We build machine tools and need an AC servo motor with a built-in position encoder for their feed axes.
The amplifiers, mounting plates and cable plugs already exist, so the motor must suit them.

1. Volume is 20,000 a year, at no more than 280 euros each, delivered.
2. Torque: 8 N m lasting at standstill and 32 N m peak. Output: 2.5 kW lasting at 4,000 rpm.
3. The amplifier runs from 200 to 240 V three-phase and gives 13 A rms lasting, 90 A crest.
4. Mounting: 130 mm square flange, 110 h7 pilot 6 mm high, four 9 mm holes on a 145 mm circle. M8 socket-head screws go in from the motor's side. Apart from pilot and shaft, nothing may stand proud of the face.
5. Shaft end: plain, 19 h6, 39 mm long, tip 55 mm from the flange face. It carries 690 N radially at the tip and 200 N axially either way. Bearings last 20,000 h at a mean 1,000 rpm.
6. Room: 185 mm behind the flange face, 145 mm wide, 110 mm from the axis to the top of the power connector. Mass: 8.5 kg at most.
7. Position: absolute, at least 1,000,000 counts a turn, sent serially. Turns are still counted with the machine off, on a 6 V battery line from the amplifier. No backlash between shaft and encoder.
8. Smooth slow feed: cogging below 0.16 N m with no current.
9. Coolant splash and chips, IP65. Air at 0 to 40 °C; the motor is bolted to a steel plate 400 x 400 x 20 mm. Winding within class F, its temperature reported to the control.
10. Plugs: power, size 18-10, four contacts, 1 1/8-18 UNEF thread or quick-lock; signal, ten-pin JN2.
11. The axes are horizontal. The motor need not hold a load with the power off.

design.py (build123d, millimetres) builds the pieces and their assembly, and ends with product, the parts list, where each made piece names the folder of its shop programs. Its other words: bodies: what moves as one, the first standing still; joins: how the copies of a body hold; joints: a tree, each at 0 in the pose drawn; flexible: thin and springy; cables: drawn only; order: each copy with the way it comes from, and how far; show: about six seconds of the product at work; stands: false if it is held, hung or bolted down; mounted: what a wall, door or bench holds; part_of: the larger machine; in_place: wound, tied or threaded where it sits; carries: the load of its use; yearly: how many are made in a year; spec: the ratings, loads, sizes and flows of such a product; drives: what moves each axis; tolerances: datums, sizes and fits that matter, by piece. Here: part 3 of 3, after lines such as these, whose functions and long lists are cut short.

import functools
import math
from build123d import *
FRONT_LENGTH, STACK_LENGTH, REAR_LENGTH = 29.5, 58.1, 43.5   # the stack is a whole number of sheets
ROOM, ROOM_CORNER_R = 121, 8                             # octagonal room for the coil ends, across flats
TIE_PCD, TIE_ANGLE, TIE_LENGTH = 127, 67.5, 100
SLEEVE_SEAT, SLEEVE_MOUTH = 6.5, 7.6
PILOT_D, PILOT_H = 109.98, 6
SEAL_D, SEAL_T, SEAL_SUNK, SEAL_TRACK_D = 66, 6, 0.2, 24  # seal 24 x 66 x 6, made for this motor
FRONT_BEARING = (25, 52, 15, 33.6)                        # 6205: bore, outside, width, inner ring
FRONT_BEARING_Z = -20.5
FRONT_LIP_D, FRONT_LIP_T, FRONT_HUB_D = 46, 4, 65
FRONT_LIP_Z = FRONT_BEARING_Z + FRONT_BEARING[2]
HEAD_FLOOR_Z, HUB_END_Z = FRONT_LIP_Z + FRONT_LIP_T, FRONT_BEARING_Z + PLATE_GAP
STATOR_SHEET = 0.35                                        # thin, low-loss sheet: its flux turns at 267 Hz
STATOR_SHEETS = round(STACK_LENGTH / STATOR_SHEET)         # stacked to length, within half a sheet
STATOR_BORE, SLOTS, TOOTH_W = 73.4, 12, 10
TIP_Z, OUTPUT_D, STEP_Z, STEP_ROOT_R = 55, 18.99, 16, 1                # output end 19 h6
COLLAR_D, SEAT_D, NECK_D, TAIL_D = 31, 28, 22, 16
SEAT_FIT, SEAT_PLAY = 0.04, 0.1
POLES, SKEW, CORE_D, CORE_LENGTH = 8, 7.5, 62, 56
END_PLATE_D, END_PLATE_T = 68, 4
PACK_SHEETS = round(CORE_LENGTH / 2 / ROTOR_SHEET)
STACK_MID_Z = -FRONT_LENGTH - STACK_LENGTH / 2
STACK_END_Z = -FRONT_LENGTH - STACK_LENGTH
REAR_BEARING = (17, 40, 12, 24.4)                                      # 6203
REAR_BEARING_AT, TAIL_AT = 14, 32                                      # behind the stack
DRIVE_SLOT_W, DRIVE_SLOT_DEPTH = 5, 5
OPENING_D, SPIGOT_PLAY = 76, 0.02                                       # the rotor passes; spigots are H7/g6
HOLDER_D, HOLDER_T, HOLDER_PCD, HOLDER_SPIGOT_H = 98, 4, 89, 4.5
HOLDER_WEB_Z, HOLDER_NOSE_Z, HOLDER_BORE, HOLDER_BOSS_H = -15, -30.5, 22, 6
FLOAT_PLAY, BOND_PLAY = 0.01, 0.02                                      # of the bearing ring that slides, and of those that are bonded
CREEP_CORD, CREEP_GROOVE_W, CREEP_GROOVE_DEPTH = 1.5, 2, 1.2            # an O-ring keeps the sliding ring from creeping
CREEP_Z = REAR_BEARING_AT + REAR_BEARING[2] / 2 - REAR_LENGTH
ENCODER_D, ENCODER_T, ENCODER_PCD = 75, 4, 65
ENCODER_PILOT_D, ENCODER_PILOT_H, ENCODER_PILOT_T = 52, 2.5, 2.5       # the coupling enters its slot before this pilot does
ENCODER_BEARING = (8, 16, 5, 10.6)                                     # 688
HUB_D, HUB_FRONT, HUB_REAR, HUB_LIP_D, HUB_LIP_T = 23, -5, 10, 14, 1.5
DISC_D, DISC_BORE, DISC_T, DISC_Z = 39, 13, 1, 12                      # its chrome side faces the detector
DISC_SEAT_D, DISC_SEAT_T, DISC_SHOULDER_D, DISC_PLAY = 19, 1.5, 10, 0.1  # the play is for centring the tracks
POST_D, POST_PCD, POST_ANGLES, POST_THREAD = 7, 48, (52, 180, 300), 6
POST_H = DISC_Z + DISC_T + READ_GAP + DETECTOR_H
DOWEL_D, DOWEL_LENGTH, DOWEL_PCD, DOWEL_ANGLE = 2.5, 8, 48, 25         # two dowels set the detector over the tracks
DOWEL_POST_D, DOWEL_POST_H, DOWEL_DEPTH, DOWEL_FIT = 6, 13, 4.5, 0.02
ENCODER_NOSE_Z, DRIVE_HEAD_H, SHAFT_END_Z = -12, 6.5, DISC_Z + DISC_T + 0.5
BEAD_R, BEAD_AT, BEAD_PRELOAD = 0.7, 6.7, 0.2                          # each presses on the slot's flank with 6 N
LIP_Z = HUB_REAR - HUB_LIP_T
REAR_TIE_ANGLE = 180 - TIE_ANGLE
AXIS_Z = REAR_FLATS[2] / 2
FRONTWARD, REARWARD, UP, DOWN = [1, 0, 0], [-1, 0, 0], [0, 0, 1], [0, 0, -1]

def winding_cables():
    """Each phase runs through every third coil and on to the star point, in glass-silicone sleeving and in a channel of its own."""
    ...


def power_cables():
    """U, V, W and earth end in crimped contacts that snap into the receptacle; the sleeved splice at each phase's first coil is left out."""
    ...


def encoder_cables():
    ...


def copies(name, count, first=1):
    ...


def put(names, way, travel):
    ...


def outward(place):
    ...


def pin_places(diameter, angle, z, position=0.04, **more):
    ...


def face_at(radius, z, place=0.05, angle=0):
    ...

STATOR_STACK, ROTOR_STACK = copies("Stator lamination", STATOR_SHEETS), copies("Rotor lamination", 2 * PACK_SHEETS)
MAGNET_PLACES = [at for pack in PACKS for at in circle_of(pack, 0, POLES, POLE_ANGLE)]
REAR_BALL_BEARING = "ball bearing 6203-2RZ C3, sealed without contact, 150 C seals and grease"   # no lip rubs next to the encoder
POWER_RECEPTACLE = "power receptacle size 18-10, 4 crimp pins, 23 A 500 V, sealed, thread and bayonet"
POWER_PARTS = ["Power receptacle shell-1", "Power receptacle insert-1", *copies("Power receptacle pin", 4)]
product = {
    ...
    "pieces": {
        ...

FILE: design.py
        "Rear bearing inner": {"bought": REAR_BALL_BEARING, "material": "bearing steel 100Cr6", "finish": "steel", "grams": 19},
        "Rear bearing outer": {"bought": REAR_BALL_BEARING, "material": "bearing steel 100Cr6", "finish": "steel", "grams": 46},
        "Encoder bearing inner": {"bought": "BEARING 688"},
        "Encoder bearing outer": {"bought": "BEARING 688"},
        "Code disc": {"bought": "chrome-on-glass encoder disc 39 mm, 1024 lines with vernier tracks", "material": "glass", "finish": "clear", "grams": 3},
        "Turn magnet": {"bought": "NdFeB disc magnet 6 x 2.5, magnetised across its diameter, 150 C", "material": "NdFeB", "finish": "nickel", "grams": 0.5},
        "Encoder lamp": {"bought": "collimated point-source infrared LED for encoders, isolated TO-46 lens can, 850 nm, +-1.5 degrees, 50 mA, 125 C",
                         "material": "steel", "finish": "nickel", "grams": 0.4},
        "Board dowel": {"bought": "ISO2338 2.5x8"},
        "Dowel sleeve": {"bought": "slotted spring pin DIN 7346 7x70", "material": "spring steel", "finish": "steel", "grams": 8},
        "Tie bolt, thread lock": {"bought": "ISO4762 M5x100", "finish": "blackened steel"},
        "Plate screw, thread lock": {"bought": "ISO4762 M3x20"},
        "Holder screw, thread lock": {"bought": "ISO4762 M4x12"},
        "Cap limiter": {"bought": "knurled press-in compression limiter for M4, headed, 7 long", "material": "brass", "finish": "brass", "grams": 0.9},
        "Cap screw, thread lock": {"bought": "ISO4762 M4x16", "finish": "blackened steel"},
        "Board screw, thread lock": {"bought": "ISO7045 M3x6"},
        # Their thread lock also seals the four holes, which go through the bracket's wall
        "Connector screw, thread lock": {"bought": "ISO7045 M3x20", "finish": "blackened steel"},
        "Earth screw": {"bought": "ISO7045 M4x8"},
        "Earth washer": {"bought": "DIN137 M4"},
        "Receptacle screw": {"bought": "TAPPING 2.2x9.5"},
        "Earth lug": {"bought": "ring terminal M4, 2.5 mm2, tinned", "material": "copper", "finish": "tin", "grams": 1},
        "Cap O-ring": {"bought": "ORING 108x2", "material": "rubber FKM"},
        "Bearing O-ring": {"bought": "ORING 40x1.5", "material": "rubber FKM"},
        "Signal O-ring": {"bought": "ORING 13x1.5", "material": "rubber FKM"},
        "Signal receptacle": {"bought": "signal receptacle JN2, 10 pins, 3 A, IP67", "material": "PBT-GF30", "finish": "black plastic", "grams": 6},
        "Signal socket": {"bought": "Molex DuraClik 502352-0600 socket, 3 A, 125 C", "material": "PA6-GF30", "finish": "white plastic", "grams": 0.8},
        "Signal plug": {"bought": "Molex DuraClik 6-way plug, keyed and latching, 3 A, 125 C", "material": "PBT", "finish": "white plastic", "grams": 0.6},
        "Thermistor socket": {"bought": "Molex DuraClik 502352-0200 socket, 3 A, 125 C", "material": "PA6-GF30", "finish": "white plastic", "grams": 0.4},
        "Thermistor plug": {"bought": "Molex DuraClik 2-way plug, keyed and latching, 3 A, 125 C", "material": "PBT", "finish": "white plastic", "grams": 0.3},
        "Thermistor grommet": {"bought": "slit push-in sleeve grommet for a 6 mm hole, long", "material": "silicone", "finish": "black rubber", "grams": 0.4},
        "Lamp grommet": {"bought": "slit push-in sleeve grommet for a 6 mm hole, short", "material": "silicone", "finish": "black rubber", "grams": 0.2},
        "Power receptacle shell": {"bought": POWER_RECEPTACLE, "material": "aluminium", "finish": "black paint", "grams": 22},
        "Power receptacle insert": {"bought": POWER_RECEPTACLE, "material": "bakelite", "finish": "black plastic", "grams": 6},
        "Power receptacle pin": {"bought": POWER_RECEPTACLE, "material": "brass", "finish": "silver", "grams": 1.5},
    },
    "bodies": {
        "frame": ["Front bracket-1"],
        "rotor": ["Shaft-1", "Key-1", "Circlip-1", *copies("Rotor end plate", 2), *ROTOR_STACK, *copies("Magnet", 2 * POLES), *copies("Magnet band", 2),
                  "Front bearing inner-1", "Rear bearing inner-1", "Encoder coupling-1", "Encoder shaft-1", "Disc hub-1", "Code disc-1", "Turn magnet-1",
                  *copies("Encoder bearing inner", 2)],
    },
    "joins": [
        # Varnish bonds and seals the locked packs; sealant closes the brackets' joints
        *[[a, b, "glue"] for stack in (["Front bracket-1", *STATOR_STACK, "Rear bracket-1"], ROTOR_STACK) for a, b in zip(stack, stack[1:])],
        *[[sleeve, part, "press"] for sleeve in copies("Dowel sleeve", 2) for part in ("Front bracket-1", STATOR_STACK[STATOR_SHEETS // 2], "Rear bracket-1")],
        ["End insulator-1", STATOR_STACK[0], "glue"], ["End insulator-2", STATOR_STACK[-1], "glue"],
        *[[f"Coil-{k}", f"End insulator-{end}", "glue"] for k in range(1, SLOTS + 1) for end in (1, 2)],
        *[[f"Slot liner-{k}", f"Coil-{k}", "glue"] for k in range(1, SLOTS + 1)],
        *[[f"Slot wedge-{k}", f"Slot liner-{k}", "glue"] for k in range(1, SLOTS + 1)],
        ["Thermistor-1", "Coil-10", "glue"], ["Star point crimp-1", "Coil-3", "glue"], ["Lead carrier-1", "End insulator-2", "glue"],
        ["Shaft seal-1", "Front bracket-1", "press"],
        ["Key-1", "Shaft-1", "press"], ["Circlip-1", "Shaft-1", "snap"],
        *[[part, "Shaft-1", "press"] for part in (*copies("Rotor end plate", 2), "Front bearing inner-1", "Rear bearing inner-1")],
        # Retaining compound fills the core's seat and keyway, and bonds the end plates to the packs
        *[[sheet, "Shaft-1", "glue"] for sheet in ROTOR_STACK],
        ["Rotor end plate-1", ROTOR_STACK[0], "glue"], ["Rotor end plate-2", ROTOR_STACK[-1], "glue"],
        *[[f"Magnet-{k + 1}", ROTOR_STACK[k // POLES * PACK_SHEETS + PACK_SHEETS // 2], "glue"] for k in range(2 * POLES)],
        *[[f"Magnet-{k + 1}", f"Magnet band-{k // POLES + 1}", "glue"] for k in range(2 * POLES)],
        # The encoder's bearings are bonded under a dead weight, which leaves them preloaded
        *[[ring, "Encoder base-1", "glue"] for ring in copies("Encoder bearing outer", 2)],
        *[[part, "Encoder shaft-1", "glue"] for part in (*copies("Encoder bearing inner", 2), "Disc hub-1", "Turn magnet-1")],
        ["Code disc-1", "Disc hub-1", "glue"], ["Encoder lamp-1", "Encoder base-1", "glue"],
        *[[dowel, "Encoder base-1", "press"] for dowel in copies("Board dowel", 2)],
        *[[limiter, "Cap-1", "press"] for limiter in copies("Cap limiter", 4)],
        ["Thermistor grommet-1", "Encoder base-1", "press"], ["Lamp grommet-1", "Encoder base-1", "press"],
        ["Signal socket-1", "Encoder board-1", "solder"], ["Thermistor socket-1", "Encoder board-1", "solder"],
        ["Signal plug-1", "Signal socket-1", "snap"], ["Thermistor plug-1", "Thermistor socket-1", "snap"],
    ],
    "joints": [{"name": "shaft", "type": "hinge", "on": "frame", "moves": "rotor", "at": [0, 0, AXIS_Z], "axis": FRONTWARD}],
    "drives": [{"joint": "shaft", "by": ["Coil-1", "Magnet-1"], "rated": 8, "peak": 32, "speed": 24000, "brake": False}],
    "carries": [{"on": ["Shaft-1"], "newtons": 690}],
    # Rails, all from the servo amplifier in its cabinet, which also holds the stop circuit and brakes the winding through resistors:
    #   U, V, W: switched three-phase from a 200 to 240 V supply, 175 V at 4000 rpm, 11 A lasting, 80 A crest at peak torque.
    #            Power receptacle, three 2.5 mm2 leads, four coils in series a phase, star point crimp.
    #   Earth:   fourth pin, green lead, ring lug under its own screw in the rear bracket. The tie bolts bond the front bracket to it,
    #            and the two spring pins, in bare seats in both brackets, bite into the punched edge of every sheet.
    #   5 V, 0.2 A and 6 V battery, 0.1 mA: signal receptacle, six leads (each rail, its return, the data pair), J1 on the encoder board.
    #   Thermistor: two blue leads through the holder and the encoder base to J2. Encoder lamp: two leads to the pads D5, driven by the detector.
    "cables": [*winding_cables(), *power_cables(), *encoder_cables()],
    "order": [
        put("Front bracket-1", REARWARD, 50),
        {"group": "stator pack", "steps": [put(sheet, REARWARD, 5) for sheet in STATOR_STACK]},   # stacked in the die
        {"group": "stator", "steps": [
            put("@stator pack", REARWARD, 5),
            put(copies("Dowel sleeve", 2), REARWARD, 70),
            put(copies("Slot liner", SLOTS), REARWARD, 65),
            put("End insulator-1", FRONTWARD, 10), put("End insulator-2", REARWARD, 10),
            {"put": copies("Coil", SLOTS), "in_place": "wound"},
            put(copies("Slot wedge", SLOTS), REARWARD, 75),
            put(["Thermistor-1", "Star point crimp-1"], REARWARD, 10),
            put("Lead carrier-1", REARWARD, 15)]},
        put("@stator", REARWARD, 20),
        {"group": "rear end", "steps": [put("Rear bracket-1", REARWARD, 10), put("Earth lug-1", FRONTWARD, 40), put("Earth washer-1", FRONTWARD, 40),
                                        put("Earth screw-1", FRONTWARD, 50)]},
        put("@rear end", REARWARD, 45),
        put(copies("Tie bolt, thread lock", 4), FRONTWARD, 105),
        # The winding is connected and flash tested while the motor is still open
        put("Connector gasket-1", UP, 5), put("Connector block-1", UP, 5), put("Connector gasket-2", UP, 5),
        put(POWER_PARTS, UP, 15),
        put(copies("Connector screw, thread lock", 4), UP, 45),
        *[{"group": name, "steps": [put(sheet, REARWARD, 5) for sheet in pack]}   # stacked in the die
          for name, pack in (("front pack", ROTOR_STACK[:PACK_SHEETS]), ("rear pack", ROTOR_STACK[PACK_SHEETS:]))],
        {"group": "rotor", "steps": [
            put("Shaft-1", REARWARD, 10), put("Rotor end plate-1", REARWARD, 100), put("Key-1", UP, 25),
            put("@front pack", REARWARD, 100), put("@rear pack", REARWARD, 70),
            put("Rotor end plate-2", REARWARD, 40),
            *[put(f"Magnet-{k + 1}", outward(at), 10) for k, at in enumerate(MAGNET_PLACES)],
            *[{"put": [band], "in_place": "wound"} for band in copies("Magnet band", 2)],
            # Both bearings are pressed on by their inner rings, on the bench
            put(["Rear bearing inner-1", "Rear bearing outer-1"], REARWARD, 20),
            put("Bearing plate-1", FRONTWARD, 85), put(["Front bearing inner-1", "Front bearing outer-1"], FRONTWARD, 80),
            put("Circlip-1", FRONTWARD, 65)]},
        # The rotor goes in between two centres, which hold it off the teeth; two guide studs lead the plate to its screws
        put("@rotor", REARWARD, 190),
        put(copies("Plate screw, thread lock", 4), FRONTWARD, 35),
        put("Shaft seal-1", FRONTWARD, 60),
        put("Wave washer-1", REARWARD, 20),
        {"group": "holder", "steps": [put("Bearing holder-1", REARWARD, 10), put("Bearing O-ring-1", FRONTWARD, 12)]},
        put("@holder", REARWARD, 35),
        put(copies("Holder screw, thread lock", 4), REARWARD, 15),
        put("Encoder coupling-1", REARWARD, 20),
        {"group": "encoder", "steps": [
            put("Encoder base-1", REARWARD, 10),
            put(["Encoder bearing outer-1", "Encoder bearing inner-1"], FRONTWARD, 15),
            put("Bearing spacer-1", FRONTWARD, 10),
            put(["Encoder bearing outer-2", "Encoder bearing inner-2"], FRONTWARD, 10),
            put("Encoder lamp-1", FRONTWARD, 15), put("Lamp grommet-1", REARWARD, 15),
            put("Encoder shaft-1", FRONTWARD, 22), put("Disc hub-1", REARWARD, 8), put("Turn magnet-1", REARWARD, 5),
            # The disc's tracks are centred to 0.003 under a camera, on the turning shaft, before its glue is cured
            put("Code disc-1", REARWARD, 5), put(copies("Board dowel", 2), REARWARD, 10),
            put("Encoder board-1", REARWARD, 5), put(["Signal socket-1", "Thermistor socket-1"], REARWARD, 5),   # the sockets come reflowed on the board
            put(copies("Board screw, thread lock", 3), REARWARD, 10)]},
        put("@encoder", REARWARD, 15),
        put(copies("Holder screw, thread lock", 4, 5), REARWARD, 30),
        put("Thermistor grommet-1", REARWARD, 30), put("Thermistor plug-1", DOWN, 8), put("Signal plug-1", UP, 8),
        put("Cap O-ring-1", REARWARD, 30),
        {"group": "cap", "steps": [put("Cap-1", REARWARD, 10), put(copies("Cap limiter", 4), REARWARD, 35), put("Signal O-ring-1", UP, 20),
                                   put("Signal receptacle-1", UP, 25), put(copies("Receptacle screw", 4), UP, 25)]},
        put("@cap", REARWARD, 30),
        put(copies("Cap screw, thread lock", 4), REARWARD, 45),
    ],
    # With the stack's half sheet, the faces held to 0.05 keep the wave washer between 55 and 125 N and leave the coupling 0.4 to 1.6 of end room
    "tolerances": {
        "Front bracket": {"general": "ISO 2768-mK", "datums": [[PILOT_D / 2 + 4, 0, 0], [PILOT_D / 2, 0, PILOT_H - 2]], "features": [
            {"at": [PILOT_D / 2, 0, PILOT_H - 2], "size": [-0.015, 0.02], "ra": 1.6},
            {"at": [FRONT_BEARING[1] / 2, 0, FRONT_LIP_Z - 5], "size": "H6", "position": 0.03, "ra": 0.8},
            {"at": [SEAL_D / 2, 0, PILOT_H / 2], "size": "H8", "ra": 1.6},
            face_at(FRONT_LIP_D / 2 + 1, FRONT_LIP_Z), face_at(FRONT_HUB_D / 2 - 2, HUB_END_Z), face_at(ROOM / 2 + 1.5, -FRONT_LENGTH),
            *pin_places(TIE_PCD, TIE_ANGLE, SLEEVE_SEAT / 2 - FRONT_LENGTH, size="H7")]},
        "Stator lamination": {"features": pin_places(TIE_PCD, TIE_ANGLE, STATOR_SHEET / 2, 0.1)},
        "Rear bracket": {"general": "ISO 2768-mK", "datums": [[ROOM / 2 + 1.5, 0, 0], [OPENING_D / 2, 0, REAR_LENGTH - 2]], "features": [
            {"at": [OPENING_D / 2, 0, REAR_LENGTH - 2], "size": "H7", "position": 0.04}, face_at(OPENING_D / 2 + 2, REAR_LENGTH, angle=45),
            *pin_places(TIE_PCD, REAR_TIE_ANGLE, SLEEVE_SEAT / 2, size="H7")]},

        "Bearing holder": {"general": "ISO 2768-mK", "datums": [[OPENING_D / 2 + 2, 0, 0], [(OPENING_D - SPIGOT_PLAY) / 2, 0, -2]], "features": [
            {"at": [(OPENING_D - SPIGOT_PLAY) / 2, 0, -2], "size": "js6", "ra": 1.6},
            *[{"at": [(REAR_BEARING[1] + FLOAT_PLAY) / 2, 0, CREEP_Z + side * 2 * CREEP_GROOVE_W], "size": "JS6", "position": 0.02, "ra": 0.8} for side in (-1, 1)],
            {"at": [ENCODER_PILOT_D / 2, 0, HOLDER_T - 2], "size": "H7", "position": 0.03},
            face_at(HOLDER_BORE / 2 + 5, HOLDER_WEB_Z), face_at(ENCODER_PCD / 2, HOLDER_T)]},
        "Rotor end plate": {"features": [{"at": [SEAT_D / 2, 0, END_PLATE_T / 2], "size": "H7"}]},
        "Shaft": {"general": "ISO 2768-mK", "datums": [[COLLAR_D / 2 - 1.5, 0, FRONT_BEARING_Z], [FRONT_BEARING[0] / 2, 0, FRONT_LIP_Z - 5]], "features": [
            {"at": [OUTPUT_D / 2, 0, TIP_Z - 10], "size": [-0.003, 0.01], "position": 0.02, "ra": 0.8},
            {"at": [SEAL_TRACK_D / 2, 0, PILOT_H / 2], "size": "h8", "ra": 0.4},
            {"at": [FRONT_BEARING[0] / 2, 0, FRONT_LIP_Z - 5], "size": "js5", "ra": 0.4},
            {"at": [(SEAT_D + SEAT_FIT) / 2, 0, STACK_MID_Z], "size": "js6", "position": 0.02, "ra": 0.8},
            {"at": [REAR_BEARING[0] / 2, 0, STACK_END_Z - REAR_BEARING_AT - 6], "size": "js5", "ra": 0.4},
            face_at(NECK_D / 2 - 1.5, STACK_END_Z - REAR_BEARING_AT), face_at(TAIL_D / 2 - 1, STACK_END_Z - TAIL_AT, angle=90),
            *[{"at": [BEAD_AT, side * DRIVE_SLOT_W / 2, STACK_END_Z - TAIL_AT + 2], "place": 0.02} for side in (-1, 1)]]},
        "Encoder base": {"general": "ISO 2768-mK", "datums": [[ENCODER_PCD / 2, 0, 0], [(ENCODER_PILOT_D - SPIGOT_PLAY) / 2, 0, -1]], "features": [
            {"at": [(ENCODER_PILOT_D - SPIGOT_PLAY) / 2, 0, -1], "size": "js6", "ra": 1.6},
            {"at": [(ENCODER_BEARING[1] + BOND_PLAY) / 2, 0, 2], "size": "JS7", "position": 0.02, "ra": 0.8},
            face_at(HUB_LIP_D / 2 + 0.5, LIP_Z), *[face_at(POST_PCD / 2 + 2.5, POST_H, angle=angle) for angle in POST_ANGLES],
            *pin_places(DOWEL_PCD, DOWEL_ANGLE, DOWEL_POST_H - 2, size="H7")]},
        "Encoder shaft": {"general": "ISO 2768-fH", "features": [
            {"at": [(ENCODER_BEARING[0] - BOND_PLAY) / 2, 0, 2], "size": "js6", "ra": 0.8}, face_at(TAIL_D / 2 - 2, ENCODER_NOSE_Z),
            *[{"at": [side * DRIVE_SLOT_W / 2, BEAD_AT, ENCODER_NOSE_Z + 2], "place": 0.02} for side in (-1, 1)]]},
        "Disc hub": {"general": "ISO 2768-fH", "datums": [[DISC_SHOULDER_D / 2 - 0.5, 0, LIP_Z], [ENCODER_BEARING[0] / 2, 0, DISC_Z]], "features": [
            {"at": [ENCODER_BEARING[0] / 2, 0, DISC_Z], "size": "H7"}, {"at": [(DISC_BORE - DISC_PLAY) / 2, 0, DISC_Z + DISC_T / 2], "size": "h8"},
            face_at(DISC_SEAT_D / 2 - 1, DISC_Z, 0.03)]},
    },
    "show": [{"move": {"shaft": 90}, "seconds": 1}, {"move": {"shaft": -180}, "seconds": 1.5}, {"move": {"shaft": 1440}, "seconds": 2.5}, {"move": {"shaft": 0}, "seconds": 1.5}],
    "spec": {"size": [221, 130, 165], "grams": 7400, "volts": 200, "watts": 2500, "ip": 65, "rpm": 4000,
             "mates": [["Front bracket-1", "PCD 145"]],
             "loads": [{"joint": "shaft", "newton_metres": 32}, {"on": "Shaft-1", "newtons": 200, "way": REARWARD, "at": [TIP_Z, 0, AXIS_Z]}]},
}
